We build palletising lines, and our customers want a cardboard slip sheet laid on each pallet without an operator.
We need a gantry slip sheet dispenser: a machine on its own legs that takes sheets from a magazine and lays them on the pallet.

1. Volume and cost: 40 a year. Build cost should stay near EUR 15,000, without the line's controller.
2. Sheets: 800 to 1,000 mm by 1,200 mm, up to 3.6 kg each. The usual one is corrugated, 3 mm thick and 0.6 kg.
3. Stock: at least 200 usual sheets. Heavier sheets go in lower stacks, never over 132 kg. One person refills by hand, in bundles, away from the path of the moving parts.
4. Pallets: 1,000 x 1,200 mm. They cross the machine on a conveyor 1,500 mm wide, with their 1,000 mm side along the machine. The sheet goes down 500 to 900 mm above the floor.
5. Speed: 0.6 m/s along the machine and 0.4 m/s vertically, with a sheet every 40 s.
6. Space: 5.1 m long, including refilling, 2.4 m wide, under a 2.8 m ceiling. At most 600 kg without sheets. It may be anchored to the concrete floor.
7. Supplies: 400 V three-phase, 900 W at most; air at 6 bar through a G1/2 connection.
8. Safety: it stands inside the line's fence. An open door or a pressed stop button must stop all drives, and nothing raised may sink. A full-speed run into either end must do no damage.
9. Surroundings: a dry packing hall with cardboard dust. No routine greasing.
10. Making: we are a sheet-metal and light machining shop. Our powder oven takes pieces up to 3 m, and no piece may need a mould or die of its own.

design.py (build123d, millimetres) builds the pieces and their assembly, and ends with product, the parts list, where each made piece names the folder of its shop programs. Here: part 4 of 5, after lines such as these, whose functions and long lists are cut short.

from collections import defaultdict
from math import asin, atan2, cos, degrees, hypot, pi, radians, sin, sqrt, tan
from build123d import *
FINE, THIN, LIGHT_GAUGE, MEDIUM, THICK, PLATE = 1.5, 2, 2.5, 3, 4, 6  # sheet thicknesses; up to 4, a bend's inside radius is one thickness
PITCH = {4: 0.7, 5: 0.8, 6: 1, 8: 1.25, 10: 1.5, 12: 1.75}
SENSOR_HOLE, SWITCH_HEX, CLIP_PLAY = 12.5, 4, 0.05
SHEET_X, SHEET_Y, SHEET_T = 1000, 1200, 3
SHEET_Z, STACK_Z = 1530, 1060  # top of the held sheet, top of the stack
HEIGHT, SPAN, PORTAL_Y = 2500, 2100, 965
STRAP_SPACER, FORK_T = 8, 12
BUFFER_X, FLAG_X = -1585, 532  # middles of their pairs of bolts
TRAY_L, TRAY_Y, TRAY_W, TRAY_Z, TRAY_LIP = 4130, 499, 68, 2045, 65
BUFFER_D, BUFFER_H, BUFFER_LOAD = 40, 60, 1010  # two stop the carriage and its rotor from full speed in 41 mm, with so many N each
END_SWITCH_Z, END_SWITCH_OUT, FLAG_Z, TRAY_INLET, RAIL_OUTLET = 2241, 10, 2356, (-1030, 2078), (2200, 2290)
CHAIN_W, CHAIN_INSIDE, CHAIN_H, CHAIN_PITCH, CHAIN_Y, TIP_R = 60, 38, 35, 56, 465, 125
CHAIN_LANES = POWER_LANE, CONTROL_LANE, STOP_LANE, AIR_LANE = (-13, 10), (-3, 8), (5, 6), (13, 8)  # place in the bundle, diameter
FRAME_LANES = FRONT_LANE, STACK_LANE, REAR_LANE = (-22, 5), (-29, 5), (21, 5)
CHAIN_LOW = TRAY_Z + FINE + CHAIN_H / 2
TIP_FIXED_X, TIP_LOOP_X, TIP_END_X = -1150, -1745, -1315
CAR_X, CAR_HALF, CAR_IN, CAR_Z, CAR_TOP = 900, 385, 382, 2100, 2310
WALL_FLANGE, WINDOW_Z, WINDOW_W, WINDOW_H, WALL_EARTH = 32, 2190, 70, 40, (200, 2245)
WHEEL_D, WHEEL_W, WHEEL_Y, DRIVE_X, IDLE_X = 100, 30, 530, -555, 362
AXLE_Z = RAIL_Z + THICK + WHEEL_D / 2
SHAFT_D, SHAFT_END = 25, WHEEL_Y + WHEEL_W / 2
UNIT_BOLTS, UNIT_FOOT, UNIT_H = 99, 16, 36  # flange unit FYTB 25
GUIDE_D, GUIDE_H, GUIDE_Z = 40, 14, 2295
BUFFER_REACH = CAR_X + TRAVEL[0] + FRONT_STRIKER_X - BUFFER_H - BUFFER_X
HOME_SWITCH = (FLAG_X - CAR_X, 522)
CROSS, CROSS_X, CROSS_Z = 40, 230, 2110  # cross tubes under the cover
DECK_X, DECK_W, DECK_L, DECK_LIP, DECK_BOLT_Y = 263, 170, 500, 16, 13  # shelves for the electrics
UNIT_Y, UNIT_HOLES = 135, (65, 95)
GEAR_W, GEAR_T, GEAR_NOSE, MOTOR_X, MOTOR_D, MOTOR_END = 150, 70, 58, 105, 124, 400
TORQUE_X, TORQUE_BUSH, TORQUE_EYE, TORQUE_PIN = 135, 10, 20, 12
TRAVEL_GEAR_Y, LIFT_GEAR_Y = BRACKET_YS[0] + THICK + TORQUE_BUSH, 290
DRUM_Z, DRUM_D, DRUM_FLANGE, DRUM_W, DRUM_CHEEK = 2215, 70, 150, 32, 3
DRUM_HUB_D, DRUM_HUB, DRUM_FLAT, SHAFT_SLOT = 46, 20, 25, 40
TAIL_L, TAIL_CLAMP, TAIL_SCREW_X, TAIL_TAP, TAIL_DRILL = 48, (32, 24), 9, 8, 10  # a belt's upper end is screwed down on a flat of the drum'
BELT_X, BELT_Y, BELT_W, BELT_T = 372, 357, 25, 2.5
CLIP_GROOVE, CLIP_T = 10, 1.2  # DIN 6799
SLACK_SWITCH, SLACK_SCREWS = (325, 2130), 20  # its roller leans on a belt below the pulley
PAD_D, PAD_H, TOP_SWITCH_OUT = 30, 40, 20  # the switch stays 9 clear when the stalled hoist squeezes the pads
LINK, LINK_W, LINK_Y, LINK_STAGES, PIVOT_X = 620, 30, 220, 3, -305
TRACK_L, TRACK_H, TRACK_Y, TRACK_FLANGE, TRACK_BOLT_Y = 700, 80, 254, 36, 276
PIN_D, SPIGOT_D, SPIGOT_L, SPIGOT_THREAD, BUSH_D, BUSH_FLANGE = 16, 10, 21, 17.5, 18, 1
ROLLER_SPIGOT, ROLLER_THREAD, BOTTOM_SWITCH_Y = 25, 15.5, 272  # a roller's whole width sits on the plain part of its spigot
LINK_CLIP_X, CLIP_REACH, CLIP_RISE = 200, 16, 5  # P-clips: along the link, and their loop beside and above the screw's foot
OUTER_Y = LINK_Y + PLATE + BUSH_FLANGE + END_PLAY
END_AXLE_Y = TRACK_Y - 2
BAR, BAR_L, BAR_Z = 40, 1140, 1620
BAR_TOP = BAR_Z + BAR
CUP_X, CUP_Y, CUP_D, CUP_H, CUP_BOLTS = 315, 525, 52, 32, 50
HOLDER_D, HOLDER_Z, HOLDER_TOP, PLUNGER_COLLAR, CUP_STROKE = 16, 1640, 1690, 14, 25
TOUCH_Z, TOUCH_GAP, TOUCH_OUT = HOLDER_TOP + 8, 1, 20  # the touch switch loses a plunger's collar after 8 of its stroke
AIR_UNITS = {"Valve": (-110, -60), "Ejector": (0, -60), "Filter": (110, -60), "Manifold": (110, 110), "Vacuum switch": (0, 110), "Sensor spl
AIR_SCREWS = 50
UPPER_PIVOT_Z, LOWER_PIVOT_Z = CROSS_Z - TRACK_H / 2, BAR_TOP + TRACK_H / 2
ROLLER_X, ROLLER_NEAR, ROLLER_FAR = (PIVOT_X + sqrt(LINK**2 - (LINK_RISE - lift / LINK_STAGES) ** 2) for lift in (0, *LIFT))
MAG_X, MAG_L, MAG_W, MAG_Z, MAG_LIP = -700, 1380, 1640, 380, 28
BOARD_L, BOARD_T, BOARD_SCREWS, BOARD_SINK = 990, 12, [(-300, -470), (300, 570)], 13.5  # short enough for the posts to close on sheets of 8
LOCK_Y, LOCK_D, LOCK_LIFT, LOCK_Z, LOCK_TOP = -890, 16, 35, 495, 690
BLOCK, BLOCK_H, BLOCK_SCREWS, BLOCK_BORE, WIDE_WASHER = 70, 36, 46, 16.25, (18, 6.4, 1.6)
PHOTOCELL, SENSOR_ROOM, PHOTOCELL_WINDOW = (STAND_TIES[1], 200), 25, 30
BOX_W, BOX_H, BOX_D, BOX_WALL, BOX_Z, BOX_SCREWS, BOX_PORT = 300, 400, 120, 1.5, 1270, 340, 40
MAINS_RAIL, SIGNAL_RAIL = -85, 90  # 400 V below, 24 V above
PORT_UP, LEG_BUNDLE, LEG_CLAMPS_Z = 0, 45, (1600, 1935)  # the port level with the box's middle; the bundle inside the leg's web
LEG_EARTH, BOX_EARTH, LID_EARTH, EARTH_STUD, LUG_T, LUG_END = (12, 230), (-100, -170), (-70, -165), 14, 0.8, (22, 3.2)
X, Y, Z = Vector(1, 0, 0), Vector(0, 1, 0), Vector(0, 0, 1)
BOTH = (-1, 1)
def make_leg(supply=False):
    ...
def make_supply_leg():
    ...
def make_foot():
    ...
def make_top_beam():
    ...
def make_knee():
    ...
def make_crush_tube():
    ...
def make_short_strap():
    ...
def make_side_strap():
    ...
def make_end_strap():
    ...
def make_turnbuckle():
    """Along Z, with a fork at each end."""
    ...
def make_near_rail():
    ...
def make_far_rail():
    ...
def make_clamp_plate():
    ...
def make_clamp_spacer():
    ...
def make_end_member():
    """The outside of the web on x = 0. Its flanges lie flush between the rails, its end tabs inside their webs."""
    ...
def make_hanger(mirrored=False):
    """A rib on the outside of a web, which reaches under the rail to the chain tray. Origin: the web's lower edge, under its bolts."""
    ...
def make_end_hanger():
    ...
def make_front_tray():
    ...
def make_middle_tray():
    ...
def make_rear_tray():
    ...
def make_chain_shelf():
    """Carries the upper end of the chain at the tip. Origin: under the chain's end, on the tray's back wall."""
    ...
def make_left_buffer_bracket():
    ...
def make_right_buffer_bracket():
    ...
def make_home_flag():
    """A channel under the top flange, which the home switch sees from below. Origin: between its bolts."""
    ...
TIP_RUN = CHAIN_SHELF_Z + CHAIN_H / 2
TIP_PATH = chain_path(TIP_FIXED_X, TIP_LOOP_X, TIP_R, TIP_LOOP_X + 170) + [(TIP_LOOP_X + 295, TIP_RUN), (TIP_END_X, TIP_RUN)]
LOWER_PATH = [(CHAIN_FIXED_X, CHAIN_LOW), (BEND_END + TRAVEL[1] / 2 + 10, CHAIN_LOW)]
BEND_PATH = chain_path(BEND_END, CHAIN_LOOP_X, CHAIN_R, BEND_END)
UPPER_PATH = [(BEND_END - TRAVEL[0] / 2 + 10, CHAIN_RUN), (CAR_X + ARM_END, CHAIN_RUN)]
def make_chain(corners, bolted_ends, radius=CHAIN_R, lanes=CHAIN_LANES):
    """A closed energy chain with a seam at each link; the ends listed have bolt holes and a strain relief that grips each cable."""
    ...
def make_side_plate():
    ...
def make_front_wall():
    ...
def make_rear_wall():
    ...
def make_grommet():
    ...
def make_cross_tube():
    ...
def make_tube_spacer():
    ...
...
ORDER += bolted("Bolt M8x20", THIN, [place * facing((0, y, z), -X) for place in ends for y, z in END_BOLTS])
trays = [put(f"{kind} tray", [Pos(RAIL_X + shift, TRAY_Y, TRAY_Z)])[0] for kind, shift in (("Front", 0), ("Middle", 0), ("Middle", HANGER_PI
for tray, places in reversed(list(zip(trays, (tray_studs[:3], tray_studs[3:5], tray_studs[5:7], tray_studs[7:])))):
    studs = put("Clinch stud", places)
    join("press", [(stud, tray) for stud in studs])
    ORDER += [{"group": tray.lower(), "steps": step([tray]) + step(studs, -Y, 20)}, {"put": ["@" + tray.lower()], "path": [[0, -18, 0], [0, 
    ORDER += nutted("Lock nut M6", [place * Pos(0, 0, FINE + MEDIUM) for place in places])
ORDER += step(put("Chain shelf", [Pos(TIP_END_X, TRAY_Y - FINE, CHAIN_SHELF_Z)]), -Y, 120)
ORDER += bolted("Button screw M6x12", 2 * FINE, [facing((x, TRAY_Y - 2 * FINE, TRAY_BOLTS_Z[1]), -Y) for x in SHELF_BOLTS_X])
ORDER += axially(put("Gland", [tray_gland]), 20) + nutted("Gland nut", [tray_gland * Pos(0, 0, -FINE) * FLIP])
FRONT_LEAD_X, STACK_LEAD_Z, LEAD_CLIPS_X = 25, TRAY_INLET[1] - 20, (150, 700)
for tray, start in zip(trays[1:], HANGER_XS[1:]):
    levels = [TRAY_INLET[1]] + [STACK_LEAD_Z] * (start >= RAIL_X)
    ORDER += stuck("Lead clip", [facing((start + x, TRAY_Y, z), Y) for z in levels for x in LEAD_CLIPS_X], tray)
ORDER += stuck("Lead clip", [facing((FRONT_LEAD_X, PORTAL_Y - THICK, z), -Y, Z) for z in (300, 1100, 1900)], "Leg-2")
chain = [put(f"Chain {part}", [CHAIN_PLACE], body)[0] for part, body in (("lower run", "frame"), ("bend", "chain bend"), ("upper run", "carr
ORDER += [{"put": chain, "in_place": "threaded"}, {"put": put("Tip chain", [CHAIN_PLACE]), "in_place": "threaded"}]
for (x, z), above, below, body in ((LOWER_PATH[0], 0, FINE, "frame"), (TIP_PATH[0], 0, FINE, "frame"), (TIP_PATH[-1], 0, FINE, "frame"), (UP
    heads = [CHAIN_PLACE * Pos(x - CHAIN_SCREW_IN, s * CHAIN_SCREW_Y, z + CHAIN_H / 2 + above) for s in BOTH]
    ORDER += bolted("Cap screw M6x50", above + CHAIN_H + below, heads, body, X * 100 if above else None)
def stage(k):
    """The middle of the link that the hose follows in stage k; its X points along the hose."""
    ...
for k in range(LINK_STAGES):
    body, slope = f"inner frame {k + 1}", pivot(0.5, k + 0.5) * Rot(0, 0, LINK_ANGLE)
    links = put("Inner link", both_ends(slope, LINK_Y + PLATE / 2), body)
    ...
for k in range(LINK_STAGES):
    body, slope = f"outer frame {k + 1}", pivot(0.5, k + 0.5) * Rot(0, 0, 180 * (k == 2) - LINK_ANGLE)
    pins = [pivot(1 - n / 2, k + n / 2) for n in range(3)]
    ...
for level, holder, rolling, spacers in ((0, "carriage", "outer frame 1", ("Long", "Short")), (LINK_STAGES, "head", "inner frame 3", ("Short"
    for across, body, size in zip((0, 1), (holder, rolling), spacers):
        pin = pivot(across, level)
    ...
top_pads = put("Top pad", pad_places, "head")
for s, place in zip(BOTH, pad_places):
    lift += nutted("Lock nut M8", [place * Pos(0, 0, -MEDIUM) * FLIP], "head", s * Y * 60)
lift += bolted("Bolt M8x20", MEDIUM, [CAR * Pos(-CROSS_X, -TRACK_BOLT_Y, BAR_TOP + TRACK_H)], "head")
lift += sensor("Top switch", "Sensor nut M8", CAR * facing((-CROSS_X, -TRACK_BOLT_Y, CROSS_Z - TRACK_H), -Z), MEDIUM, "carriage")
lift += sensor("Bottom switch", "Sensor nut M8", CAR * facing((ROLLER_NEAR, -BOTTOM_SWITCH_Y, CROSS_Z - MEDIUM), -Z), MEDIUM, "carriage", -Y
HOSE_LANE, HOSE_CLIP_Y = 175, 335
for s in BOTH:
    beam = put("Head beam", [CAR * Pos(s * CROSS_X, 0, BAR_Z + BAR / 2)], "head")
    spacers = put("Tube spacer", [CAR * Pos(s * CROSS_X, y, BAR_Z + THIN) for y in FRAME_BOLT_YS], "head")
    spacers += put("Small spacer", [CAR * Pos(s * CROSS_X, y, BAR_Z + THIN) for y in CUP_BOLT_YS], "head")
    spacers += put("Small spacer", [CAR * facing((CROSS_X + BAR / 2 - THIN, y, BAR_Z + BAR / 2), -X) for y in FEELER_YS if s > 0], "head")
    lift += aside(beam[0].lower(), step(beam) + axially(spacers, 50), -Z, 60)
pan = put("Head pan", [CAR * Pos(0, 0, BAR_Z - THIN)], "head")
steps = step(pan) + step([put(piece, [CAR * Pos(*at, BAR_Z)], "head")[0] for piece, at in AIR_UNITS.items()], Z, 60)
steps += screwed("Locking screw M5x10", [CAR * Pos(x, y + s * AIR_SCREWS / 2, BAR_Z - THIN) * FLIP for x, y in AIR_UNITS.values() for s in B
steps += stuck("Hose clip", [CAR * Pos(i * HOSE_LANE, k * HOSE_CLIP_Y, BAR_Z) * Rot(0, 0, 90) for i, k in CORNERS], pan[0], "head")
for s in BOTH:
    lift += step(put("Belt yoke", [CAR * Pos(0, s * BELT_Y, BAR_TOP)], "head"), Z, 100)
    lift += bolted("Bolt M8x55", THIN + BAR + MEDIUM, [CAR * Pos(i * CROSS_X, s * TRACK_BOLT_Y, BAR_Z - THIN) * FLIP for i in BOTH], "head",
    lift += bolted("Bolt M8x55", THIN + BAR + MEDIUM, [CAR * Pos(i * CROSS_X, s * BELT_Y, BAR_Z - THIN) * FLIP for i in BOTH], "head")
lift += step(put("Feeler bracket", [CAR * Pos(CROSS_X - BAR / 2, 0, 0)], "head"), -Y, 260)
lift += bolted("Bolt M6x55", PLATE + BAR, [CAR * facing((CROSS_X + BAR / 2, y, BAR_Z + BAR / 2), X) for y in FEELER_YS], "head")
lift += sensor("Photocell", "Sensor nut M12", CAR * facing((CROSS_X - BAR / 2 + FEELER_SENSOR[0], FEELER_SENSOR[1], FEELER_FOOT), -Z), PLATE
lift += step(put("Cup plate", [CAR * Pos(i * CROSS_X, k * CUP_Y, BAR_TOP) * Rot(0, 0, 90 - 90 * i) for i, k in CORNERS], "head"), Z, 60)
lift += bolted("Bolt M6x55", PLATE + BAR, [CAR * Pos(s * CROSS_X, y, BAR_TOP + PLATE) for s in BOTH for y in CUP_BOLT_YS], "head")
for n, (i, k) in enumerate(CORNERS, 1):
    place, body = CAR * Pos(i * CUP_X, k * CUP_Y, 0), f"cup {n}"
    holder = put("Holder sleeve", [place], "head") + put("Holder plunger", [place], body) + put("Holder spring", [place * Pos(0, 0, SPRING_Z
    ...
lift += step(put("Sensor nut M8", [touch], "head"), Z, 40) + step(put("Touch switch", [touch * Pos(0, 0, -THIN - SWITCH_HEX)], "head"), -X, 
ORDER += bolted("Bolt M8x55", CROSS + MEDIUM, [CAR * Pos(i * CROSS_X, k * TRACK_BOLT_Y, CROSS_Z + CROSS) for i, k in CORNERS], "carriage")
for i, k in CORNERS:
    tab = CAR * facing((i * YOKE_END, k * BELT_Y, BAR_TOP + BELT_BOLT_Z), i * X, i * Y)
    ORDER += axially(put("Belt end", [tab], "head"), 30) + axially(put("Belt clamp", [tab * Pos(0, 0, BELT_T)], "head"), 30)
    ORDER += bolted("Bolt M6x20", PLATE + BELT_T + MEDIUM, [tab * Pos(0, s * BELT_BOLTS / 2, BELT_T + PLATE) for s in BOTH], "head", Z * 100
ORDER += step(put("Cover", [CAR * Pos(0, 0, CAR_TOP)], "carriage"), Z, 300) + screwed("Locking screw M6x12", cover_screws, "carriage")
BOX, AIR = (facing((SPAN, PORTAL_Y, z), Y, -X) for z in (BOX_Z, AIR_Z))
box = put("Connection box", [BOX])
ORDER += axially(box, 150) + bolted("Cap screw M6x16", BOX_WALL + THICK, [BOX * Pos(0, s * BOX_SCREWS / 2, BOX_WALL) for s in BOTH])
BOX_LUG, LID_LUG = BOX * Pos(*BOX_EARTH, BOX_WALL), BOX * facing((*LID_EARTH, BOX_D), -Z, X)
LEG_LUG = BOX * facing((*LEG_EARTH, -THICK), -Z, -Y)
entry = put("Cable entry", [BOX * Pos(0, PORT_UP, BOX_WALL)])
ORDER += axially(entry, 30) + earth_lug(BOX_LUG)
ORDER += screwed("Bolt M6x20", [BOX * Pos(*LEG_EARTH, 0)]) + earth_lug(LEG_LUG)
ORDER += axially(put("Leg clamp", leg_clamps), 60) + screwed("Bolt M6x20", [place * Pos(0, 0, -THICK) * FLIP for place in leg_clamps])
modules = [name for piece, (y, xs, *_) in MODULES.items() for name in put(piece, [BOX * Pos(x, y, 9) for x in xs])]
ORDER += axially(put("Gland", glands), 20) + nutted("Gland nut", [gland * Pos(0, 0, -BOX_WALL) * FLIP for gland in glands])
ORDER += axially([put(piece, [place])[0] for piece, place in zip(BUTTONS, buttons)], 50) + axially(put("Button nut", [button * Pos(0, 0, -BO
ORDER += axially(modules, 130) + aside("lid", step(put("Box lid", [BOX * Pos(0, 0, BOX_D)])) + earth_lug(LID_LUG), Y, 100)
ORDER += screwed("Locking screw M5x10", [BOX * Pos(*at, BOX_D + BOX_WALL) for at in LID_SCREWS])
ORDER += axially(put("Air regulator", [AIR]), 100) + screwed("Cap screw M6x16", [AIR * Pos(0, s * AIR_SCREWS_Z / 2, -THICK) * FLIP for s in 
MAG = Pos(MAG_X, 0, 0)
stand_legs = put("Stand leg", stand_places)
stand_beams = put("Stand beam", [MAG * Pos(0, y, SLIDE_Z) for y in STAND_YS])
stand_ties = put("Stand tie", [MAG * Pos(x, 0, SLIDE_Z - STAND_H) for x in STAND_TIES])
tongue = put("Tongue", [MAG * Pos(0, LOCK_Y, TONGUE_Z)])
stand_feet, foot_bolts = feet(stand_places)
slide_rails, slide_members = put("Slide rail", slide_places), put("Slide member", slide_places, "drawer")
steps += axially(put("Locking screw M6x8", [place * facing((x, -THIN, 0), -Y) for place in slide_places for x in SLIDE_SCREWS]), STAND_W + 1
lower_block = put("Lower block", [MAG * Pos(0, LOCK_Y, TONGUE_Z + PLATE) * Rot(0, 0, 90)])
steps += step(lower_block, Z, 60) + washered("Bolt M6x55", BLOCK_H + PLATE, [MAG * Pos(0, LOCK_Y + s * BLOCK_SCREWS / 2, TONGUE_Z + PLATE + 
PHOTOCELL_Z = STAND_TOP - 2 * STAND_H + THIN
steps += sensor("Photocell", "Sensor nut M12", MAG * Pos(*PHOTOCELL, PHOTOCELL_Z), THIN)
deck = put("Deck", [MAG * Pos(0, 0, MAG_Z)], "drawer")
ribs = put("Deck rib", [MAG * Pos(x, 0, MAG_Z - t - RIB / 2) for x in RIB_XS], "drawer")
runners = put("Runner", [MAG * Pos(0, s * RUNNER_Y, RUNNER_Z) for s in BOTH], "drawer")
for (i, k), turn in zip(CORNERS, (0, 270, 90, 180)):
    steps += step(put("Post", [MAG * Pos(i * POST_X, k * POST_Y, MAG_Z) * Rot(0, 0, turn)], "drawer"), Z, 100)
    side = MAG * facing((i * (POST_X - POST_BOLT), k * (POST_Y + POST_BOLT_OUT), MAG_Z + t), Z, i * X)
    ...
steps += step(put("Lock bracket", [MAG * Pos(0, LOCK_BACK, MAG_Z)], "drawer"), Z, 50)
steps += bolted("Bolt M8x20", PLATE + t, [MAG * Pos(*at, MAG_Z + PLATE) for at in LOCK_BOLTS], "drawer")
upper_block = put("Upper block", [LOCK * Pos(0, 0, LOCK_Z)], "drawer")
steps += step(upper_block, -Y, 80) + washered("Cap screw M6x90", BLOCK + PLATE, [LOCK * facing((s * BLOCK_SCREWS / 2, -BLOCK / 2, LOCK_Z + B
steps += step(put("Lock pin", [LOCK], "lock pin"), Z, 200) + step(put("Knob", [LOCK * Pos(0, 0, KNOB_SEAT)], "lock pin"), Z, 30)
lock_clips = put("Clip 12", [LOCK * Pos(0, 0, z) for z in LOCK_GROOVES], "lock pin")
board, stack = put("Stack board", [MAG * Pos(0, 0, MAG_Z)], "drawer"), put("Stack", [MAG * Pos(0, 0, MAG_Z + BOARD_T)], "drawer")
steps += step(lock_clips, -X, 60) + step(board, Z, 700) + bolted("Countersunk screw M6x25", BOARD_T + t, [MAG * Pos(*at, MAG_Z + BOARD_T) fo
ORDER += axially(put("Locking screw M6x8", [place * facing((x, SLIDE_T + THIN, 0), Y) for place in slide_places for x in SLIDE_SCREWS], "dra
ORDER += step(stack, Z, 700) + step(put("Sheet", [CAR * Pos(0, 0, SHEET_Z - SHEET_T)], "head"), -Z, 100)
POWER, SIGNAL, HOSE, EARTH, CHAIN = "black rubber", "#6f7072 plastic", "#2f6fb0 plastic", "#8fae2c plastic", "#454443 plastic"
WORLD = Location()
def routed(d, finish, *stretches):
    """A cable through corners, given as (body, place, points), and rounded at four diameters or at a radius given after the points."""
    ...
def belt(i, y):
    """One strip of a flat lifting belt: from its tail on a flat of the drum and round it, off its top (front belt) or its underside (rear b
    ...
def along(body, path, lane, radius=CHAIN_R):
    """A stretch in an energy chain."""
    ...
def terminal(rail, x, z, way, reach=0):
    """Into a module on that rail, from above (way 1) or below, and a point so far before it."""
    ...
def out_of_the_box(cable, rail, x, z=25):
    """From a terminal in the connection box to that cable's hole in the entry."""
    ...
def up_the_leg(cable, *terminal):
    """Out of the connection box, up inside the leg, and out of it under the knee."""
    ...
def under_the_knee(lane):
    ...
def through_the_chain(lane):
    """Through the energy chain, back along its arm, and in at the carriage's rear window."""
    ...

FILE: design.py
def down_the_scissors(side):
    """In the P-clips on one side, inside the first and last link and outside the middle one, with a slack loop at each pivot."""
    free, inner, outer = (side * y for y in (OUTER_Y + PLATE + 10, LINK_Y - CLIP_RISE, OUTER_Y + PLATE + CLIP_RISE))
    past, loop_x = LINK / 2 + 80, PIVOT_X - 85
    stretches = [("carriage", CAR, [(-150, free, CROSS_Z + 12), (-200, free, CROSS_Z - 10), (loop_x, free, CROSS_Z - 10), (loop_x, inner, UPPER_PIVOT_Z - 40)])]
    for k, (body, y, then) in enumerate((("inner frame 1", inner, outer), ("outer frame 2", outer, inner), ("inner frame 3", inner, free))):
        way = (-1) ** k
        run = [(15 - LINK / 2, y, -20), (-LINK_CLIP_X - 30, y, CLIP_REACH), (LINK / 2 - 10, y, CLIP_REACH), (past, y, 48), (past, then, -24)]
        stretches.append((body, stage(k), [(s, way * across, h) for s, across, h in run]))
    return stretches + [("head", CAR, [(CROSS_X + 40, free, BAR_TOP + 12), (-20, free, BAR_TOP + 12)])]


def inside(d, finish, *points):
    return routed(d, finish, ("carriage", CAR, points))


def on_head(d, finish, *points):
    return routed(d, finish, ("head", CAR, points))


def in_box(d, *points):
    return routed(d, POWER, ("frame", BOX, points))


def into_lug(reach=25):
    """The last stretch into a ring terminal's barrel."""
    return [(LUG_END[0] + reach, 0, LUG_END[1]), (LUG_END[0], 0, LUG_END[1])]


def plug(side, k, x=-110):
    """The last stretch into one of an inverter's four plugs."""
    y, z = side * UNIT_Y + 45 * (k - 1.5), SHELF_Z + 50
    return [(x, y, z), (UNIT_W / 2 + 22 - DECK_X, y, z)]


def inlet(side, k, x=-120):
    """The same into one of the five sockets over them."""
    y, z = side * UNIT_Y + 36 * (k - 2), SHELF_Z + 70
    return [(x, y, z), (UNIT_W / 2 + 22 - DECK_X, y, z)]


def socket(column, row, height):
    """Out of one of the input and output block's sockets, up to that height."""
    x, y = DECK_X + UNIT_HOLES[0] - 18 + 15 * column, 36 * row - UNIT_Y
    return [(x, y, SHELF_Z + 42), (x, y, height)]


def gland(k, y, off=0):
    """Out of one of the terminal box's glands, as far as y; three wires share a gland, side by side."""
    x, z = DECK_X + 34 * (k - 1.5) + off, SHELF_Z + 45
    return [(x, UNIT_Y - UNIT_L / 2 - 12, z), (x, y, z)]


def port(unit, out, reach=0, z=BAR_Z + 20):
    """The mouth of a port that lies so far along y from the middle of a unit on the pan, and a point in front of it."""
    x, y = AIR_UNITS[unit]
    return [(x, y + out, z), (x, y + out + (reach if out > 0 else -reach), z)]


def splitter(y):
    x, middle = AIR_UNITS["Sensor splitter"]
    return [(x, middle + y, BAR_Z + 32), (x, middle + y, BAR_Z + 54)]


SHELF_Z, TRAVEL_MOTOR_Z, SLACK_LEAD = CROSS_Z + CROSS + THIN, AXLE_Z - MOTOR_X, (SLACK_SWITCH[0] - 35, CAR_IN - 8)
CABLES = [belt(i, k * BELT_Y + BELT_T * (strip + 0.5) - BELT_W / 2) for i, k in CORNERS for strip in range(round(BELT_W / BELT_T))]
for y in (-(CHAIN_W - CHAIN_H) / 2, 0, (CHAIN_W - CHAIN_H) / 2):  # the links of the energy chain that pass through its bend
    CABLES += [routed(CHAIN_H, CHAIN, along("frame", LOWER_PATH[-1:], y), along("chain bend", BEND_PATH[:1], y)),
               routed(CHAIN_H, CHAIN, along("chain bend", BEND_PATH[-1:], y), along("carriage", UPPER_PATH[:1], y))]

# In the connection box, on the lower rail: mains to the main switch, fuses, both contactors, power terminals; fuses to the power supply
LOW, HIGH, BUTTON_X = MAINS_RAIL, SIGNAL_RAIL, BOX_W / 2 - 36
(MAIN_Y, MAIN_Z), (STOP_Y, STOP_Z) = BUTTONS.values()
CABLES += [
    in_box(9, (MAINS_GLAND[0], -BOX_H / 2 - 25, MAINS_GLAND[1]), (MAINS_GLAND[0], MAIN_Y - 4, MAIN_Z), (BUTTON_X, MAIN_Y - 4, MAIN_Z)),
    in_box(5, (BUTTON_X, MAIN_Y + 6, MAIN_Z), (90, MAIN_Y + 6, MAIN_Z), (90, MAIN_Y - 8, 30), *terminal(LOW, 90, 30, -1)),
    in_box(5, *terminal(LOW, 85, 35, 1, 22), *terminal(LOW, 40, 35, 1, 22)[::-1]),
    in_box(5, *terminal(LOW, 40, 35, -1, 22), *terminal(LOW, -8, 35, -1, 22)[::-1]),
    in_box(5, *terminal(LOW, -2, 18, 1, 18), *terminal(LOW, -42, 18, 1, 18)[::-1]),
    in_box(4, *terminal(LOW, 108, 14, 1, 20), (140, LOW + 65, 14), (140, LOW - 65, 14), *terminal(LOW, -108, 14, -1, 20)[::-1]),
]
# On the upper rail: 24 V to the terminal row; the row to safety relay and input module; stop button; coils and mirror contacts; the three glands
CABLES += [
    in_box(3, *terminal(LOW, -108, 30, 1), *terminal(HIGH, -108, 30, -1)),
    in_box(4, *terminal(HIGH, 0, 30, 1, 18), *terminal(HIGH, 35, 30, 1, 18)[::-1]),
    in_box(4, *terminal(HIGH, -12, 16, 1, 26), *terminal(HIGH, 85, 16, 1, 26)[::-1]),
    in_box(4, (BUTTON_X, STOP_Y, STOP_Z), (35, STOP_Y, STOP_Z - 15), *terminal(HIGH, 35, STOP_Z - 15, 1)),
    in_box(4, *terminal(HIGH, 33, 60, -1), *terminal(LOW, 33, 60, 1)),
    in_box(4, *terminal(HIGH, 27, 60, -1, 14), *terminal(LOW, 8, 60, 1, 14)[::-1]),
    *[in_box(6, (-BOX_W / 2 - 25, y, z), (-BOX_W / 2 + 25, y, z), (x, y, 30), *terminal(HIGH, x, 30, 1)) for x, (y, z) in zip((-90, -65, -40), SIGNAL_GLANDS)],
]

# Earth wires: from the mains gland to the power terminals, and each to a stud of its own: box, lid, frame, and the carriage's box and both its shelves
CABLES += [
    routed(4, EARTH, ("frame", BOX, [(MAINS_GLAND[0], 8 - BOX_H / 2, MAINS_GLAND[1]), (MAINS_GLAND[0], -172, MAINS_GLAND[1]), (-46, -172, 30), *terminal(LOW, -46, 30, -1)])),
    routed(4, EARTH, ("frame", BOX, terminal(LOW, -58, 22, -1, 20)), ("frame", BOX_LUG, into_lug(20))),
    routed(4, EARTH, ("frame", BOX, [*terminal(LOW, -70, 32, -1, 22), (-10, -152, 80)]), ("frame", LID_LUG, into_lug(45))),
    routed(4, EARTH, ("frame", BOX, [*out_of_the_box((LEG_EARTH[0], 4), LOW, -56), (LEG_EARTH[0], PORT_UP, -26), (LEG_EARTH[0], PORT_UP + 150, -26)]), ("frame", LEG_LUG, into_lug(18))),
    routed(4, EARTH, ("carriage", CAR, [*gland(2, -10, -4), (250, -14, 2178), (180, -14, 2178), (135, -30, 2138), (-20, -30, 2138), (-165, -8, 2180), (-190, -6, 2180)]),
           ("carriage", SHELF_LUGS[0], into_lug())),
    routed(4, EARTH, ("carriage", CAR, [*gland(2, -16), (250, -18, 2184), (180, -18, 2184), (135, -36, 2138), (-20, -36, 2138), (-165, -12, 2186), (-215, -12, WALL_EARTH[1]),
                                        (-365, -12, WALL_EARTH[1])]), ("carriage", WALL_LUG, into_lug(60))),
    routed(4, EARTH, ("carriage", CAR, [*gland(2, -20, 4), (272, -55, SHELF_Z + 45)]), ("carriage", SHELF_LUGS[1], into_lug(33))),
]

# Power, control, safe torque off and air to the carriage, and on to the head
CABLES += [
    routed(POWER_LANE[1], POWER, *up_the_leg(POWER_LANE, LOW, -76), *through_the_chain(POWER_LANE[0]), ("carriage", CAR, [(CAR_HALF - 10, POWER_LANE[0], WINDOW_Z), *gland(3, -36)[::-1]])),
    routed(CONTROL_LANE[1], SIGNAL, *up_the_leg(CONTROL_LANE, HIGH, -90), *through_the_chain(CONTROL_LANE[0]),
           ("carriage", CAR, [(340, CONTROL_LANE[0], WINDOW_Z), (340, CONTROL_LANE[0], 2275), *socket(1, 2, 2275)[::-1]])),
    routed(STOP_LANE[1], SIGNAL, *up_the_leg(STOP_LANE, HIGH, 43), *through_the_chain(STOP_LANE[0]),
           ("carriage", CAR, [(370, STOP_LANE[0], WINDOW_Z), (185, 6, 2186), (150, 14, 2128), (-40, 40, 2128), (-95, 99, 2170), *inlet(1, STOP_IN, -95)])),
    inside(6, SIGNAL, *inlet(1, STOP_OUT, -130)[::-1], *inlet(-1, STOP_IN, -130)),
    routed(AIR_LANE[1], HOSE, ("frame", AIR, [(50, 0, 30), (95, 0, 30), (95, 60, -95), (AIR_LANE[0], 300, -95), (AIR_LANE[0], 480, -95), (AIR_LANE[0], 650, -LEG_BUNDLE)]),
           under_the_knee(AIR_LANE[0]), *through_the_chain(AIR_LANE[0]),
           ("carriage", CAR, [(370, 10, WINDOW_Z), (335, 5, 2178), (168, 5, 2176), (110, -10, 2122), (-40, -243, 2122)]), *down_the_scissors(-1),
           ("head", CAR, [(-110, -243, BAR_Z + 20), *port("Valve", -50)[:1]])),
    routed(8, SIGNAL, ("carriage", CAR, [*socket(-1, 1, 2250), (215, -135, 2250), (120, -135, 2122), (10, -60, 2122), (-70, 243, 2122)]), *down_the_scissors(1),
           ("head", CAR, [(-110, 243, BAR_Z + 11), *port("Sensor splitter", 65, z=BAR_Z + 11)[:1]])),
]

# On the carriage: supply and control of both inverters, their motors, brakes and encoders, home switch, top switch, and the hoist's limits.
# All cross under the drum shaft, so that none can sag onto it
CABLES += [
    inside(8, POWER, *gland(1, -202.5), (0, -202.5, 2185), *plug(-1, MAINS_PLUG)),
    inside(8, POWER, *gland(0, -145), (0, -145, 2170), (-70, -145, 2170), (-70, 67.5, 2170), *plug(1, MAINS_PLUG)),
    inside(6, SIGNAL, *socket(-1, -2, 2235), (190, -165, 2235), (110, -165, 2157), (-130, -165, 2157), *plug(-1, BUS_PLUG, -130)),
    inside(6, SIGNAL, *socket(-1, 2, 2270), (190, -185, 2270), (110, -185, 2145), (-85, -185, 2145), (-85, 202.5, 2145), *plug(1, BUS_PLUG, -85)),
    inside(9, POWER, *plug(1, MOTOR_PLUG)[::-1], (-20, 100, 2135), (MOTOR_X - 42, 100, 2135)),
    inside(6, SIGNAL, *plug(1, ENCODER_PLUG)[::-1], (-50, 80, 2182), (-50, -133, 2182), (40, -133, 2182), (MOTOR_X, -145, DRUM_Z), (MOTOR_X, LIFT_GEAR_Y - MOTOR_END + 1.5, DRUM_Z)),
    inside(9, POWER, *plug(-1, MOTOR_PLUG)[::-1], (-110, 6, WINDOW_Z), (DRIVE_X + 80, 6, WINDOW_Z), (DRIVE_X + 80, TRAVEL_GEAR_Y + 240, WINDOW_Z)),
    inside(6, SIGNAL, *plug(-1, ENCODER_PLUG, -92)[::-1], (-92, 18, WINDOW_Z), (-430, 18, WINDOW_Z), (-430, 135, WINDOW_Z), (DRIVE_X, 135, TRAVEL_MOTOR_Z),
           (DRIVE_X, TRAVEL_GEAR_Y + MOTOR_END - 1.5, TRAVEL_MOTOR_Z)),
    *[routed(4, POWER, ("carriage", place * Pos(MOTOR_X, 0, 0), [(0, -49, BRAKE_LEAD), (0, -85, BRAKE_LEAD), (0, -85, 240)])) for place in (lift_place, travel_place)],
    inside(4, SIGNAL, *socket(1, -2, 2240), (290, -300, 2240), (200, -300, 2185), (-230, -300, 2200), (-230, -410, 2200), (HOME_SWITCH[0], -440, 2238),
           (HOME_SWITCH[0], -HOME_SWITCH[1], 2238), (HOME_SWITCH[0], -HOME_SWITCH[1], FLAG_Z - 93)),
    inside(4, SIGNAL, *socket(-1, -1, 2230), (170, -280, 2230), (100, -306, 2170), (-165, -306, 2170), (-165, -306, 2078), (-CROSS_X, -312, 2078),
           (-CROSS_X, -TRACK_BOLT_Y, 2078), (-CROSS_X, -TRACK_BOLT_Y, CROSS_Z - TRACK_H + 50 - TOP_SWITCH_OUT)),
    inside(4, SIGNAL, (-SLACK_LEAD[0], SLACK_LEAD[1], SLACK_SWITCH[1]), (-270, SLACK_LEAD[1], SLACK_SWITCH[1]), (-270, 345, 2175), (-120, 290, 2175), *inlet(1, 4)),
    inside(4, SIGNAL, (SLACK_LEAD[0], -SLACK_LEAD[1], SLACK_SWITCH[1]), (270, -SLACK_LEAD[1], SLACK_SWITCH[1]), (270, -345, 2175), (120, -290, 2178), (-60, -290, 2178),
           (-100, -240, 2240), (-100, 171, 2240), *inlet(1, 3, -125)),
    inside(4, SIGNAL, (ROLLER_NEAR, -BOTTOM_SWITCH_Y, CROSS_Z - MEDIUM + 50 - TOP_SWITCH_OUT), (ROLLER_NEAR, -BOTTOM_SWITCH_Y, 2178), (-60, -BOTTOM_SWITCH_Y, 2178),
           (-106, -230, 2236), (-106, 135, 2236), *inlet(1, 2, -130)),
]

# On the head: valve, ejector, filter, manifold, vacuum switch and cups; the leads of valve, vacuum switch, sheet sensor and touch switch
LOW_PORT, HIGH_LANE = BAR_Z + 15, BAR_Z + 31
CABLES += [
    on_head(8, HOSE, *port("Valve", 50, 48), *port("Ejector", 65, 33)[::-1]),
    on_head(8, HOSE, *port("Ejector", -65, 33), *port("Filter", -50, 48)[::-1]),
    on_head(8, HOSE, *port("Filter", 50, 20), *port("Manifold", -50, 20, LOW_PORT)[::-1]),
    on_head(8, HOSE, *port("Manifold", 50, 33, LOW_PORT), *port("Vacuum switch", 42, 41, LOW_PORT)[::-1]),
    on_head(4, SIGNAL, *splitter(-40), (-155, 30, BAR_Z + 54), (-155, -60, BAR_Z + 35), (-125, -60, BAR_Z + 35)),
    on_head(4, SIGNAL, *splitter(12), (-50, 90, BAR_Z + 54), (-35, 50, LOW_PORT), *port("Vacuum switch", -42, 18, LOW_PORT)[::-1]),
    on_head(4, SIGNAL, *splitter(-12), (-165, 98, BAR_Z + 54), (-165, 20, BAR_Z + 2), (-165, -300, BAR_Z + 2), (150, -330, BAR_Z + 2), (150, -400, BAR_Z + 2),
            (150, -470, FEELER_FOOT + 60), *[(CROSS_X - BAR / 2 + FEELER_SENSOR[0], FEELER_SENSOR[1], FEELER_FOOT + up) for up in (60, 35)]),
    on_head(4, SIGNAL, *splitter(40), (-170, 150, BAR_Z + 54), (-170, 20, BAR_Z + 2), (-170, -305, BAR_Z + 2), (145, -335, BAR_Z + 2), (145, -385, BAR_Z + 2),
            (145, -440, TOUCH_Z), (145, -CUP_Y, TOUCH_Z), (CUP_X - TOUCH_FACE + TOUCH_OUT - 50, -CUP_Y, TOUCH_Z)),
]
for i, k in CORNERS:
    (x, y), lane, rise = AIR_UNITS["Manifold"], i * HOSE_LANE, HOLDER_TOP + 70
    across = [(55, y + 12 * k, LOW_PORT), (55, k * 215, HIGH_LANE), (lane, k * 215, HIGH_LANE)] if i < 0 else [(lane, y + 12 * k, LOW_PORT)]
    CABLES.append(routed(8, HOSE, ("head", CAR, [(x + 25 * i, y + 12 * k, LOW_PORT), *across, *[(lane, k * (HOSE_CLIP_Y + s * 45), BAR_Z + 5.5) for s in BOTH], (i * 215, k * 510, rise)]),
                         (f"cup {CORNERS.index((i, k)) + 1}", CAR, [(i * CUP_X, k * CUP_Y, rise), (i * CUP_X, k * CUP_Y, HOLDER_TOP + 16)])))

# On the frame: two leads are clipped along the tray's outside. That of the front end switch enters it beyond the moving chain, and passes the chain
# at the tip. The rear end switch's lead leaves the rail through its web
SWITCH_PLUG, LEAD_Y, (INLET_X, INLET_Z), (OUTLET_X, OUTLET_Z) = BUFFER_REACH + END_SWITCH_OUT - 60, TRAY_Y + 4, TRAY_INLET, RAIL_OUTLET
CABLES += [
    routed(FRONT_LANE[1], SIGNAL, *up_the_leg(FRONT_LANE, HIGH, 70),
           ("frame", WORLD, [(2190, 680, INLET_Z), (2190, LEAD_Y, INLET_Z), (INLET_X + 160, LEAD_Y, INLET_Z), (INLET_X + 70, 560, INLET_Z), (INLET_X, 560, INLET_Z),
                             (INLET_X, CHAIN_Y, INLET_Z), (TIP_FIXED_X + 40, CHAIN_Y, CHAIN_LOW)]), along("frame", TIP_PATH, 0, TIP_R),
           ("frame", WORLD, [(TIP_END_X + 22, CHAIN_Y, TIP_RUN), (TIP_END_X + 22, 415, TIP_RUN), (TIP_LOOP_X + 140, 415, END_SWITCH_Z),
                             (TIP_LOOP_X + 140, WHEEL_Y, END_SWITCH_Z), (BUFFER_X + SWITCH_PLUG, WHEEL_Y, END_SWITCH_Z)])),
    routed(REAR_LANE[1], SIGNAL, *up_the_leg(REAR_LANE, HIGH, 85),
           ("frame", WORLD, [(OUTLET_X, 650, 2150), (OUTLET_X, 650, OUTLET_Z), (OUTLET_X, WHEEL_Y, OUTLET_Z), (SPAN, WHEEL_Y, END_SWITCH_Z), (SPAN - SWITCH_PLUG, WHEEL_Y, END_SWITCH_Z)])),
    routed(STACK_LANE[1], SIGNAL, *up_the_leg(STACK_LANE, HIGH, 100),
           ("frame", WORLD, [(2200, 680, STACK_LEAD_Z), (2200, LEAD_Y, STACK_LEAD_Z), (290, LEAD_Y, STACK_LEAD_Z), (FRONT_LEAD_X, 790, STACK_LEAD_Z),
                             *[(FRONT_LEAD_X, PORTAL_Y - THICK - 4, z) for z in (1970, 160)], (FRONT_LEAD_X, 880, 2.5), (-200, 640, 2.5)]),
           ("frame", MAG, [(*PHOTOCELL, 2.5), (*PHOTOCELL, PHOTOCELL_Z - 35)])),
]

# ---- Materials, finishes and bought units
STEEL, TURNED_STEEL, SHAFT_STEEL, ACETAL = "mild steel S235", "free-cutting steel 11SMnPb30", "steel C45", "acetal (POM)"
ALUMINIUM, BENT_ALUMINIUM, EXTRUSION = "aluminium 6061-T6", "aluminium 5052-H32", "aluminium 6063-T6"
GREY, DARK, LIGHT, RED, MOTOR_BLUE = "#8e8b89 paint", "#3c3b3a paint", "#c4c5c2 paint", "#cc3a3c paint", "#8fa5b0 paint"
GREEN, BLACK, CARD, RUBBER, ZINC = "#3f8c4c plastic", "black plastic", "#96744e paint", "black rubber", "zinc steel"
GEAR_MOTOR = "shaft-mounted helical gearbox 18:1, bore 25 H7, with motor 400 V 0.37 kW, spring-applied brake 5 Nm and 1024-pulse encoder"
FLANGE_UNIT, GUIDE_ROLLER = "sealed flange bearing unit FYTB 25", "polyurethane cam roller 40 x 14 on a sealed bearing, M10 stud"
ENERGY_CHAIN = "closed energy chain 60 x 35, R 75, with end brackets and strain reliefs"
BELT = "polyurethane flat lifting belt 25 x 2.5 with aramid cords"
LIFT_SWITCH = "diffuse photoelectric sensor M8 with background suppression, range 45, 24 V 0.3 W"
SLIDE = "heavy-duty aluminium ball slide 36 x 25 x 1200, partial extension 800, 3000 N a pair"
LOCKING_SCREW = "self-locking button head socket screw with serrated flange, 10.9, "
HOLDER = "spring plunger for suction cups, M16 x 1, G1/4, stroke 25"


def made(folder, material, finish, **more):
    return {"folder": folder, "material": material, "finish": finish, **more}


def bought(name, finish=None, grams=None, **more):
    return {key: value for key, value in {"bought": name, "finish": finish, "grams": grams, **more}.items() if value}


def tapped(d, start, end, pitch=None):
    return {"male": False, "d": d, "pitch": pitch or PITCH[d], "from": start, "to": end}


def threaded(d, z0, z1, pitch=None):
    return {"male": True, "d": d, "pitch": pitch or PITCH[d], "from": (0, 0, z0), "to": (0, 0, z1)}


def set_screw_tap(hub, z):
    return tapped(6, (-hub / 2, 0, z), (-SHAFT_D / 2, 0, z))


def base_taps(points):
    return [tapped(5, (x, y, 0), (x, y, 12)) for x, y in points]


def spigot_threads(shoulder, spigot=SPIGOT_L, thread=SPIGOT_THREAD):
    return [threaded(10, s * (shoulder + spigot), s * (shoulder + spigot - thread)) for s in BOTH]


def earth_stud(at, z0, z1):
    return {**threaded(6, z0, z1), "from": (*at, z0), "to": (*at, z1)}


CLIP_TAPS = [tapped(5, (x, 0, PLATE / 2), (x, 0, -PLATE / 2)) for x in (-LINK_CLIP_X, LINK_CLIP_X)]
TAIL_TAPS = [tapped(5, (i * TAIL_SCREW_X, k * DRUM_FLAT, 0), (i * TAIL_SCREW_X, k * (DRUM_FLAT - TAIL_TAP), 0)) for i, k in CORNERS]
AIR_TAPS = base_taps([(0, s * AIR_SCREWS / 2) for s in BOTH])
OVER_MAGAZINE, ON_STACK = MAG_X - CAR_X, STACK_Z + SHEET_T - SHEET_Z

def copies(name, piece):
    return [place * piece for place in PLACES[name]]


if __name__ == "__main__":
    assembly = Compound(children=[
        *copies("Leg", make_leg()),  # Leg
        *copies("Supply leg", make_supply_leg()),  # Supply leg
        *copies("Foot", make_foot()),  # Foot
        *copies("Top beam", make_top_beam()),  # Top beam
        *copies("Knee", make_knee()),  # Knee
        *copies("Crush tube", make_crush_tube()),  # Crush tube
        *copies("Short strap", make_short_strap()),  # Short strap
        *copies("Side strap", make_side_strap()),  # Side strap
        *copies("End strap", make_end_strap()),  # End strap
        *copies("Near rail", make_near_rail()),  # Near rail
        *copies("Far rail", make_far_rail()),  # Far rail
        *copies("Clamp plate", make_clamp_plate()),  # Clamp plate
        *copies("End member", make_end_member()),  # End member
        *copies("Hanger", make_hanger()),  # Hanger
        *copies("End hanger", make_end_hanger()),  # End hanger
        *copies("Front tray", make_front_tray()),  # Front tray
        *copies("Middle tray", make_middle_tray()),  # Middle tray
        *copies("Rear tray", make_rear_tray()),  # Rear tray
        *copies("Chain shelf", make_chain_shelf()),  # Chain shelf
        *copies("Left buffer bracket", make_left_buffer_bracket()),  # Left buffer bracket
        *copies("Right buffer bracket", make_right_buffer_bracket()),  # Right buffer bracket
        *copies("Home flag", make_home_flag()),  # Home flag
        *copies("Side plate", make_side_plate()),  # Side plate
        *copies("Front wall", make_front_wall()),  # Front wall
        *copies("Rear wall", make_rear_wall()),  # Rear wall
        *copies("Cross tube", make_cross_tube()),  # Cross tube
        *copies("Torque lug", make_torque_lug()),  # Torque lug
        *copies("Bearing bracket", make_bearing_bracket()),  # Bearing bracket
        *copies("Near roller bracket", make_near_roller_bracket()),  # Near roller bracket
        *copies("Far roller bracket", make_far_roller_bracket()),  # Far roller bracket
        *copies("Roller bar", make_roller_bar()),  # Roller bar
        *copies("Chain arm", make_chain_arm()),  # Chain arm
        *copies("Shelf", make_shelf()),  # Shelf
        *copies("Cover", make_cover()),  # Cover
        *copies("Drive shaft", make_drive_shaft()),  # Drive shaft
        *copies("Drum shaft", make_drum_shaft()),  # Drum shaft
        *copies("Rear axle", make_rear_axle()),  # Rear axle
        *copies("Clamp spacer", make_clamp_spacer()),  # Clamp spacer
        *copies("Tube spacer", make_tube_spacer()),  # Tube spacer
        *copies("Small spacer", make_small_spacer()),  # Small spacer
        *copies("Axle sleeve", make_axle_sleeve()),  # Axle sleeve
        *copies("Distance ring", make_distance_ring()),  # Distance ring
        *copies("Drum", make_drum()),  # Drum
        *copies("Tail clamp", make_tail_clamp()),  # Tail clamp
        *copies("Drum spacer", make_drum_spacer()),  # Drum spacer
        *copies("Belt pulley", make_pulley()),  # Belt pulley
        *copies("Pulley sleeve", make_pulley_sleeve()),  # Pulley sleeve
        *copies("Pulley stud", make_pulley_stud()),  # Pulley stud
        *copies("Inner link", make_inner_link()),  # Inner link
        *copies("Outer link", make_outer_link()),  # Outer link
        *copies("End link", make_end_link()),  # End link
        *copies("Link tie", make_link_tie()),  # Link tie
        *copies("Track", make_track()),  # Track
        *copies("Link axle", make_link_axle()),  # Link axle
        *copies("End axle", make_end_axle()),  # End axle
        *copies("Roller axle", make_roller_axle()),  # Roller axle
        *copies("Long spacer", make_long_spacer()),  # Long spacer
        *copies("Short spacer", make_short_spacer()),  # Short spacer
        *copies("Head beam", make_head_beam()),  # Head beam
        *copies("Head pan", make_head_pan()),  # Head pan
        *copies("Belt yoke", make_belt_yoke()),  # Belt yoke
        *copies("Belt clamp", make_belt_clamp()),  # Belt clamp
        *copies("Cup plate", make_cup_plate()),  # Cup plate
        *copies("Feeler bracket", make_feeler_bracket()),  # Feeler bracket
        *copies("Touch bracket", make_touch_bracket()),  # Touch bracket
        *copies("Deck", make_deck()),  # Deck
        *copies("Deck rib", make_deck_rib()),  # Deck rib
        *copies("Runner", make_runner()),  # Runner
        *copies("Stand leg", make_stand_leg()),  # Stand leg
        *copies("Stand beam", make_stand_beam()),  # Stand beam
        *copies("Stand tie", make_stand_tie()),  # Stand tie
        *copies("Tongue", make_tongue()),  # Tongue
        *copies("Post", make_post()),  # Post
        *copies("Liner", make_liner()),  # Liner
        *copies("Blade", make_blade()),  # Blade
        *copies("Lock bracket", make_lock_bracket()),  # Lock bracket
        *copies("Upper block", make_upper_block()),  # Upper block
        *copies("Lower block", make_lower_block()),  # Lower block
        *copies("Lock pin", make_lock_pin()),  # Lock pin
        *copies("Stack board", make_board()),  # Stack board
        *copies("Sheet", make_sheets(SHEET_T)),  # Sheet
        *copies("Stack", make_sheets(STACK_Z - MAG_Z - BOARD_T)),  # Stack
        *copies("Gear case", make_gear_case()),  # Gear case
        *copies("Gear output", make_gear_output()),  # Gear output
        *copies("Countershaft", make_countershaft()),  # Countershaft
        *copies("Motor stator", make_stator()),  # Motor stator
        *copies("Motor rotor", make_rotor()),  # Motor rotor
        *copies("Motor brake", make_brake()),  # Motor brake
        *copies("Encoder", make_encoder()),  # Encoder
        *copies("Fan cowl", make_fan_cowl()),  # Fan cowl
        *copies("Torque bush", make_torque_bush()),  # Torque bush
        *copies("Shoulder screw", make_shoulder_screw()),  # Shoulder screw
        *copies("Drive wheel", make_drive_wheel()),  # Drive wheel
        *copies("Idle wheel", make_idle_wheel()),  # Idle wheel
        *copies("Flange housing", make_unit_housing()),  # Flange housing
        *copies("Flange insert", make_unit_insert()),  # Flange insert
        *copies("Guide stud", make_guide_stud()),  # Guide stud
        *copies("Guide roller", make_guide_roller()),  # Guide roller
        *copies("Inner ring 6001", make_inner_ring(6001)),  # Inner ring 6001
        *copies("Outer ring 6001", make_outer_ring(6001)),  # Outer ring 6001
        *copies("Inner ring 6005", make_inner_ring(6005)),  # Inner ring 6005
        *copies("Outer ring 6005", make_outer_ring(6005)),  # Outer ring 6005
        *copies("Inner ring 6200", make_inner_ring(6200)),  # Inner ring 6200
        *copies("Outer ring 6200", make_outer_ring(6200)),  # Outer ring 6200
        *copies("Bush", make_bush()),  # Bush
        *copies("Key", make_key()),  # Key
        *copies("Belt end", make_belt_end()),  # Belt end
        *copies("Belt tail", make_belt_tail()),  # Belt tail
        *copies("Chain lower run", make_chain(LOWER_PATH, [0])),  # Chain lower run
        *copies("Chain bend", make_chain(BEND_PATH, [])),  # Chain bend
        *copies("Chain upper run", make_chain(UPPER_PATH, [-1])),  # Chain upper run
        *copies("Tip chain", make_chain(TIP_PATH, [0, -1], TIP_R, [(0, FRONT_LANE[1])])),  # Tip chain
        *copies("Buffer", make_buffer(BUFFER_D, BUFFER_H)),  # Buffer
        *copies("Top pad", make_buffer(PAD_D, PAD_H)),  # Top pad
        *copies("Grommet", make_grommet()),  # Grommet
        *copies("Turnbuckle", make_turnbuckle()),  # Turnbuckle
        *copies("Slide rail", make_slide_rail()),  # Slide rail
        *copies("Slide member", make_slide_member()),  # Slide member
        *copies("Holder sleeve", make_holder_sleeve()),  # Holder sleeve
        *copies("Holder plunger", make_holder_plunger()),  # Holder plunger
        *copies("Holder spring", make_cup_spring()),  # Holder spring
        *copies("Holder nut", make_plain_nut(16, 24, 8)),  # Holder nut
        *copies("Suction cup", make_cup()),  # Suction cup
        *copies("Valve", make_air_unit(30, 80, 45, [(0, -40, 20, -Y), (0, 40, 20, Y)])),  # Valve
        *copies("Ejector", make_air_unit(40, 110, 42, [(0, -55, 20, -Y), (0, 55, 20, Y)])),  # Ejector
        *copies("Filter", make_air_unit(45, 80, 48, [(0, -40, 20, -Y), (0, 40, 20, Y)])),  # Filter
        *copies("Manifold", make_air_unit(30, 80, 30, [(0, -40, 15, -Y), (0, 40, 15, Y), *[(i * 15, k * 12, 15, i * X) for i, k in CORNERS]])),  # Manifold
        *copies("Vacuum switch", make_air_unit(30, 64, 30, [(0, -32, 15, -Y), (0, 32, 15, Y)])),  # Vacuum switch
        *copies("Sensor splitter", make_air_unit(30, 110, 22, [(0, 55, 11, Y), *[(0, y, 22, Z) for y in (-40, -12, 12, 40)]])),  # Sensor splitter
        *copies("Inverter", make_inverter()),  # Inverter
        *copies("Terminal box", make_terminal_box()),  # Terminal box
        *copies("IO block", make_io_block()),  # IO block
        *copies("Connection box", make_connection_box()),  # Connection box
        *copies("Box lid", make_box_lid()),  # Box lid
        *copies("Power supply", make_module("Power supply")),  # Power supply
        *copies("Safety relay", make_module("Safety relay")),  # Safety relay
        *copies("Contactor", make_module("Contactor")),  # Contactor
        *copies("Fuse holder", make_module("Fuse holder")),  # Fuse holder
        *copies("Power terminals", make_module("Power terminals")),  # Power terminals
        *copies("Terminal row", make_module("Terminal row")),  # Terminal row
        *copies("Input module", make_module("Input module")),  # Input module
        *copies("Main switch", make_button("knob")),  # Main switch
        *copies("Stop button", make_button("mushroom")),  # Stop button
        *copies("Earth lug", make_earth_lug()),  # Earth lug
        *copies("Cable entry", make_cable_entry()),  # Cable entry
        *copies("Leg clamp", make_leg_clamp()),  # Leg clamp
        *copies("Arm clamp", make_arm_clamp()),  # Arm clamp
        *copies("P-clip", make_p_clip()),  # P-clip
        *copies("Lead clip", make_adhesive_clip(STACK_LANE[1])),  # Lead clip
        *copies("Hose clip", make_adhesive_clip(8)),  # Hose clip
        *copies("Button nut", make_plain_nut(22, 27, 6)),  # Button nut
        *copies("Gland", make_gland()),  # Gland
        *copies("Gland nut", make_plain_nut(16, 22, 5)),  # Gland nut
        *copies("Air regulator", make_air_regulator()),  # Air regulator
        *copies("Photocell", make_switch(12, 50, 25)),  # Photocell
        *copies("End switch", make_switch(12, 50, END_SWITCH_OUT)),  # End switch
        *copies("Home switch", make_switch(12, 80, FLAG_Z - GUIDE_Z - 3)),  # Home switch
        *copies("Top switch", make_switch(8, 40, TOP_SWITCH_OUT)),  # Top switch
        *copies("Bottom switch", make_switch(8, 40, TOP_SWITCH_OUT)),  # Bottom switch
        *copies("Touch switch", make_switch(8, 40, SWITCH_HEX + THIN + TOUCH_OUT)),  # Touch switch
        *copies("Slack switch", make_slack_switch()),  # Slack switch
        *copies("Sensor nut M12", make_plain_nut(12, 18, 6)),  # Sensor nut M12
        *copies("Sensor nut M8", make_plain_nut(8, 13, 4)),  # Sensor nut M8
        *copies("Clamp lever", make_clamp_lever()),  # Clamp lever
        *copies("Slot nut", make_slot_nut()),  # Slot nut
        *copies("Knob", make_knob()),  # Knob
        *copies("Clip 10", make_clip(CLIP_GROOVE, 20, CLIP_T)),  # Clip 10
        *copies("Clip 12", make_clip(LOCK_CLIP, 23, LOCK_CLIP_T)),  # Clip 12
        *copies("Clinch nut", make_clinch_nut()),  # Clinch nut
        *copies("Clinch stud", make_clinch_stud()),  # Clinch stud
        *copies("Weld nut M12", make_weld_nut(12, 19, 10)),  # Weld nut M12
        *copies("Weld nut M8", make_weld_nut(8, 14, 6.5)),  # Weld nut M8
        *copies("Strap spacer", make_sleeve(24, 13.5, STRAP_SPACER)),  # Strap spacer
        *copies("End washer", make_sleeve(28, 9, 3)),  # End washer
        *copies("Wide washer M6", make_sleeve(*WIDE_WASHER)),  # Wide washer M6
        *copies("Washer M10", make_sleeve(20, 10.5, 2)),  # Washer M10
        *copies("Bolt M6x20", make_bolt(6, 20)),  # Bolt M6x20
        *copies("Bolt M6x55", make_bolt(6, 55)),  # Bolt M6x55
        *copies("Bolt M8x20", make_bolt(8, 20)),  # Bolt M8x20
        *copies("Bolt M8x55", make_bolt(8, 55)),  # Bolt M8x55
        *copies("Bolt M10x20", make_bolt(10, 20)),  # Bolt M10x20
        *copies("Bolt M10x35", make_bolt(10, 35)),  # Bolt M10x35
        *copies("Bolt M12x25", make_bolt(12, 25)),  # Bolt M12x25
        *copies("Bolt M12x30", make_bolt(12, 30)),  # Bolt M12x30
        *copies("Bolt M12x110", make_bolt(12, 110)),  # Bolt M12x110
        *copies("Cap screw M6x16", make_cap_screw(6, 16)),  # Cap screw M6x16
        *copies("Cap screw M6x50", make_cap_screw(6, 50)),  # Cap screw M6x50
        *copies("Cap screw M6x55", make_cap_screw(6, 55)),  # Cap screw M6x55
        *copies("Cap screw M6x90", make_cap_screw(6, 90)),  # Cap screw M6x90
        *copies("Cap screw M8x16", make_cap_screw(8, 16)),  # Cap screw M8x16
        *copies("Button screw M5x6", make_button_screw(5, 6)),  # Button screw M5x6
        *copies("Button screw M5x12", make_button_screw(5, 12)),  # Button screw M5x12
        *copies("Button screw M6x12", make_button_screw(6, 12)),  # Button screw M6x12
        *copies("Locking screw M5x10", make_locking_screw(5, 10)),  # Locking screw M5x10
        *copies("Locking screw M6x8", make_locking_screw(6, 8)),  # Locking screw M6x8
        *copies("Locking screw M6x12", make_locking_screw(6, 12)),  # Locking screw M6x12
        *copies("Locking bolt M8x20", make_locking_bolt(8, 20)),  # Locking bolt M8x20
        *copies("Set screw M6x8", make_set_screw(6, 8)),  # Set screw M6x8
        *copies("Lock nut M6", make_lock_nut(6)),  # Lock nut M6
        *copies("Lock nut M8", make_lock_nut(8)),  # Lock nut M8
        *copies("Lock nut M10", make_lock_nut(10)),  # Lock nut M10
        *copies("Lock nut M12", make_lock_nut(12)),  # Lock nut M12
        *copies("Countersunk screw M6x25", make_countersunk_screw(6, 25)),  # Countersunk screw M6x25
    ])

    product = {
        "name": "Gantry slip sheet dispenser",
        "yearly": 40,
        "pieces": {
            "Leg": made("leg", STEEL, GREY),
            "Supply leg": made("supply_leg", STEEL, GREY),
            "Foot": made("foot", STEEL, GREY),
            "Top beam": made("top_beam", STEEL, GREY),
            "Knee": made("knee", STEEL, GREY),
            "Crush tube": made("crush_tube", STEEL, GREY),
            "Short strap": made("short_strap", STEEL, GREY),
            "Side strap": made("side_strap", STEEL, GREY),
            "End strap": made("end_strap", STEEL, GREY),
            "Near rail": made("near_rail", STEEL, GREY),
            "Far rail": made("far_rail", STEEL, GREY),
            "Clamp plate": made("clamp_plate", STEEL, GREY),
            "End member": made("end_member", STEEL, GREY),
            "Hanger": made("hanger", STEEL, GREY),
            "End hanger": made("end_hanger", STEEL, GREY),
            "Front tray": made("front_tray", STEEL, GREY),
            "Middle tray": made("middle_tray", STEEL, GREY),
            "Rear tray": made("rear_tray", STEEL, GREY),
            "Chain shelf": made("chain_shelf", STEEL, GREY),
            "Left buffer bracket": made("left_buffer_bracket", STEEL, GREY),
            "Right buffer bracket": made("right_buffer_bracket", STEEL, GREY),

            "Home flag": made("home_flag", STEEL, GREY),
            "Side plate": made("side_plate", STEEL, GREY),
            "Front wall": made("front_wall", STEEL, GREY),
            "Rear wall": made("rear_wall", STEEL, GREY),
            "Cross tube": made("cross_tube", STEEL, GREY),
            "Torque lug": made("torque_lug", STEEL, GREY),
            "Bearing bracket": made("bearing_bracket", STEEL, GREY),
            "Near roller bracket": made("near_roller_bracket", STEEL, GREY),
            "Far roller bracket": made("far_roller_bracket", STEEL, GREY),
            "Roller bar": made("roller_bar", STEEL, GREY),
            "Chain arm": made("chain_arm", STEEL, GREY),
            "Shelf": made("shelf", STEEL, GREY),
            "Cover": made("cover", BENT_ALUMINIUM, RED),
            "Drive shaft": made("drive_shaft", SHAFT_STEEL, ZINC),
            "Drum shaft": made("drum_shaft", SHAFT_STEEL, ZINC),
            "Rear axle": made("rear_axle", SHAFT_STEEL, ZINC, threads=[tapped(8, (0, 0, s * AXLE_END), (0, 0, s * (AXLE_END - AXLE_TAP))) for s in BOTH]),
            "Clamp spacer": made("clamp_spacer", STEEL, ZINC),
            "Tube spacer": made("tube_spacer", STEEL, ZINC),
            "Small spacer": made("small_spacer", STEEL, ZINC),
            "Axle sleeve": made("axle_sleeve", STEEL, ZINC),
            "Distance ring": made("distance_ring", STEEL, ZINC),
            "Drum": made("drum", ALUMINIUM, "aluminium", threads=[set_screw_tap(DRUM_HUB_D, DRUM_SCREW_Z), *TAIL_TAPS]),
            "Tail clamp": made("tail_clamp", STEEL, ZINC),
            "Drum spacer": made("drum_spacer", STEEL, ZINC),
            "Belt pulley": made("belt_pulley", ALUMINIUM, "aluminium"),
            "Pulley sleeve": made("pulley_sleeve", STEEL, ZINC),
            "Pulley stud": made("pulley_stud", TURNED_STEEL, ZINC, threads=[threaded(10, -SPIGOT_L, SPIGOT_THREAD - SPIGOT_L)]),
            "Inner link": made("inner_link", STEEL, GREY, threads=CLIP_TAPS),
            "Outer link": made("outer_link", STEEL, GREY, threads=CLIP_TAPS),
            "End link": made("end_link", STEEL, GREY),
            "Link tie": made("link_tie", STEEL, GREY),
            "Track": made("track", STEEL, GREY),
            "Link axle": made("link_axle", TURNED_STEEL, ZINC, threads=spigot_threads(OUTER_Y)),
            "End axle": made("end_axle", TURNED_STEEL, ZINC, threads=spigot_threads(END_AXLE_Y)),
            "Roller axle": made("roller_axle", TURNED_STEEL, ZINC, threads=spigot_threads(END_AXLE_Y, ROLLER_SPIGOT, ROLLER_THREAD)),
            "Long spacer": made("long_spacer", ACETAL, BLACK),
            "Short spacer": made("short_spacer", ACETAL, BLACK),
            "Head beam": made("head_beam", EXTRUSION, DARK),
            "Head pan": made("head_pan", BENT_ALUMINIUM, GREY),
            "Belt yoke": made("belt_yoke", BENT_ALUMINIUM, GREY),
            "Belt clamp": made("belt_clamp", BENT_ALUMINIUM, GREY),
            "Cup plate": made("cup_plate", BENT_ALUMINIUM, GREY),
            "Feeler bracket": made("feeler_bracket", BENT_ALUMINIUM, GREY),
            "Touch bracket": made("touch_bracket", BENT_ALUMINIUM, GREY),
            "Deck": made("deck", STEEL, GREY),
            "Deck rib": made("deck_rib", STEEL, GREY),
            "Runner": made("runner", STEEL, GREY),
            "Stand leg": made("stand_leg", STEEL, GREY),
            "Stand beam": made("stand_beam", STEEL, GREY),
            "Stand tie": made("stand_tie", STEEL, GREY),
            "Tongue": made("tongue", STEEL, GREY),
            "Post": made("post", STEEL, GREY),
            "Liner": made("liner", STEEL, GREY),
            "Blade": made("blade", STEEL, GREY),
            "Lock bracket": made("lock_bracket", STEEL, GREY),
            "Upper block": made("upper_block", ACETAL, GREEN),
            "Lower block": made("lower_block", ACETAL, GREEN),
            "Lock pin": made("lock_pin", TURNED_STEEL, ZINC, threads=[threaded(10, LOCK_TOP + KNOB_THREAD, LOCK_TOP)]),
            "Stack board": made("stack_board", "plywood", DARK),
            "Sheet": bought("corrugated slip sheet 1000 x 1200", CARD, 600, material="card", prop=True),
            "Stack": bought("stack of 220 corrugated slip sheets 1000 x 1200", CARD, 132000, material="card", prop=True),
            "Gear case": bought(GEAR_MOTOR, MOTOR_BLUE, 3000, threads=[tapped(10, (TORQUE_X, 0, 0), (TORQUE_X, 0, 22))]),
            "Gear output": bought(GEAR_MOTOR, "steel", 1300, threads=[set_screw_tap(40, GEAR_T + OUTPUT_COLLAR / 2)]),
            "Countershaft": bought(GEAR_MOTOR, "steel", 500),
            "Motor stator": bought(GEAR_MOTOR, MOTOR_BLUE, 5200),
            "Motor rotor": bought(GEAR_MOTOR, "steel", 2000),
            "Motor brake": bought(GEAR_MOTOR, "steel", 1600),
            "Encoder": bought(GEAR_MOTOR, BLACK, 200),
            "Fan cowl": bought(GEAR_MOTOR, MOTOR_BLUE, 400),
            "Torque bush": bought("flanged polyurethane torque arm bush 12 x 20 x 16", RUBBER, 8, material="TPU"),
            "Shoulder screw": bought("shoulder screw ISO 7379 12 x 16, M10", "blackened steel", 38, threads=[threaded(10, -TORQUE_SHOULDER, -TORQUE_SHOULDER - TORQUE_THREAD)]),
            "Drive wheel": bought("polyurethane drive wheel 100 x 30, bore 25 H7 with keyway", GREEN, 900, threads=[set_screw_tap(WHEEL_HUB_D, -(WHEEL_W + WHEEL_HUB) / 2)]),
            "Idle wheel": bought("polyurethane wheel 100 x 30 with two 47 mm bearing seats", GREEN, 450),
            "Flange housing": bought(FLANGE_UNIT, "#77787a paint", 400),
            "Flange insert": bought(FLANGE_UNIT, "steel", 180, threads=[set_screw_tap(34, UNIT_H - 4.5)]),
            "Guide stud": bought(GUIDE_ROLLER, "steel", 40, threads=[threaded(10, 18, 2)]),
            "Guide roller": bought(GUIDE_ROLLER, BLACK, 50),
            "Inner ring 6001": bought("BEARING 6001"),
            "Outer ring 6001": bought("BEARING 6001"),
            "Inner ring 6005": bought("BEARING 6005"),
            "Outer ring 6005": bought("BEARING 6005"),
            "Inner ring 6200": bought("BEARING 6200"),
            "Outer ring 6200": bought("BEARING 6200"),
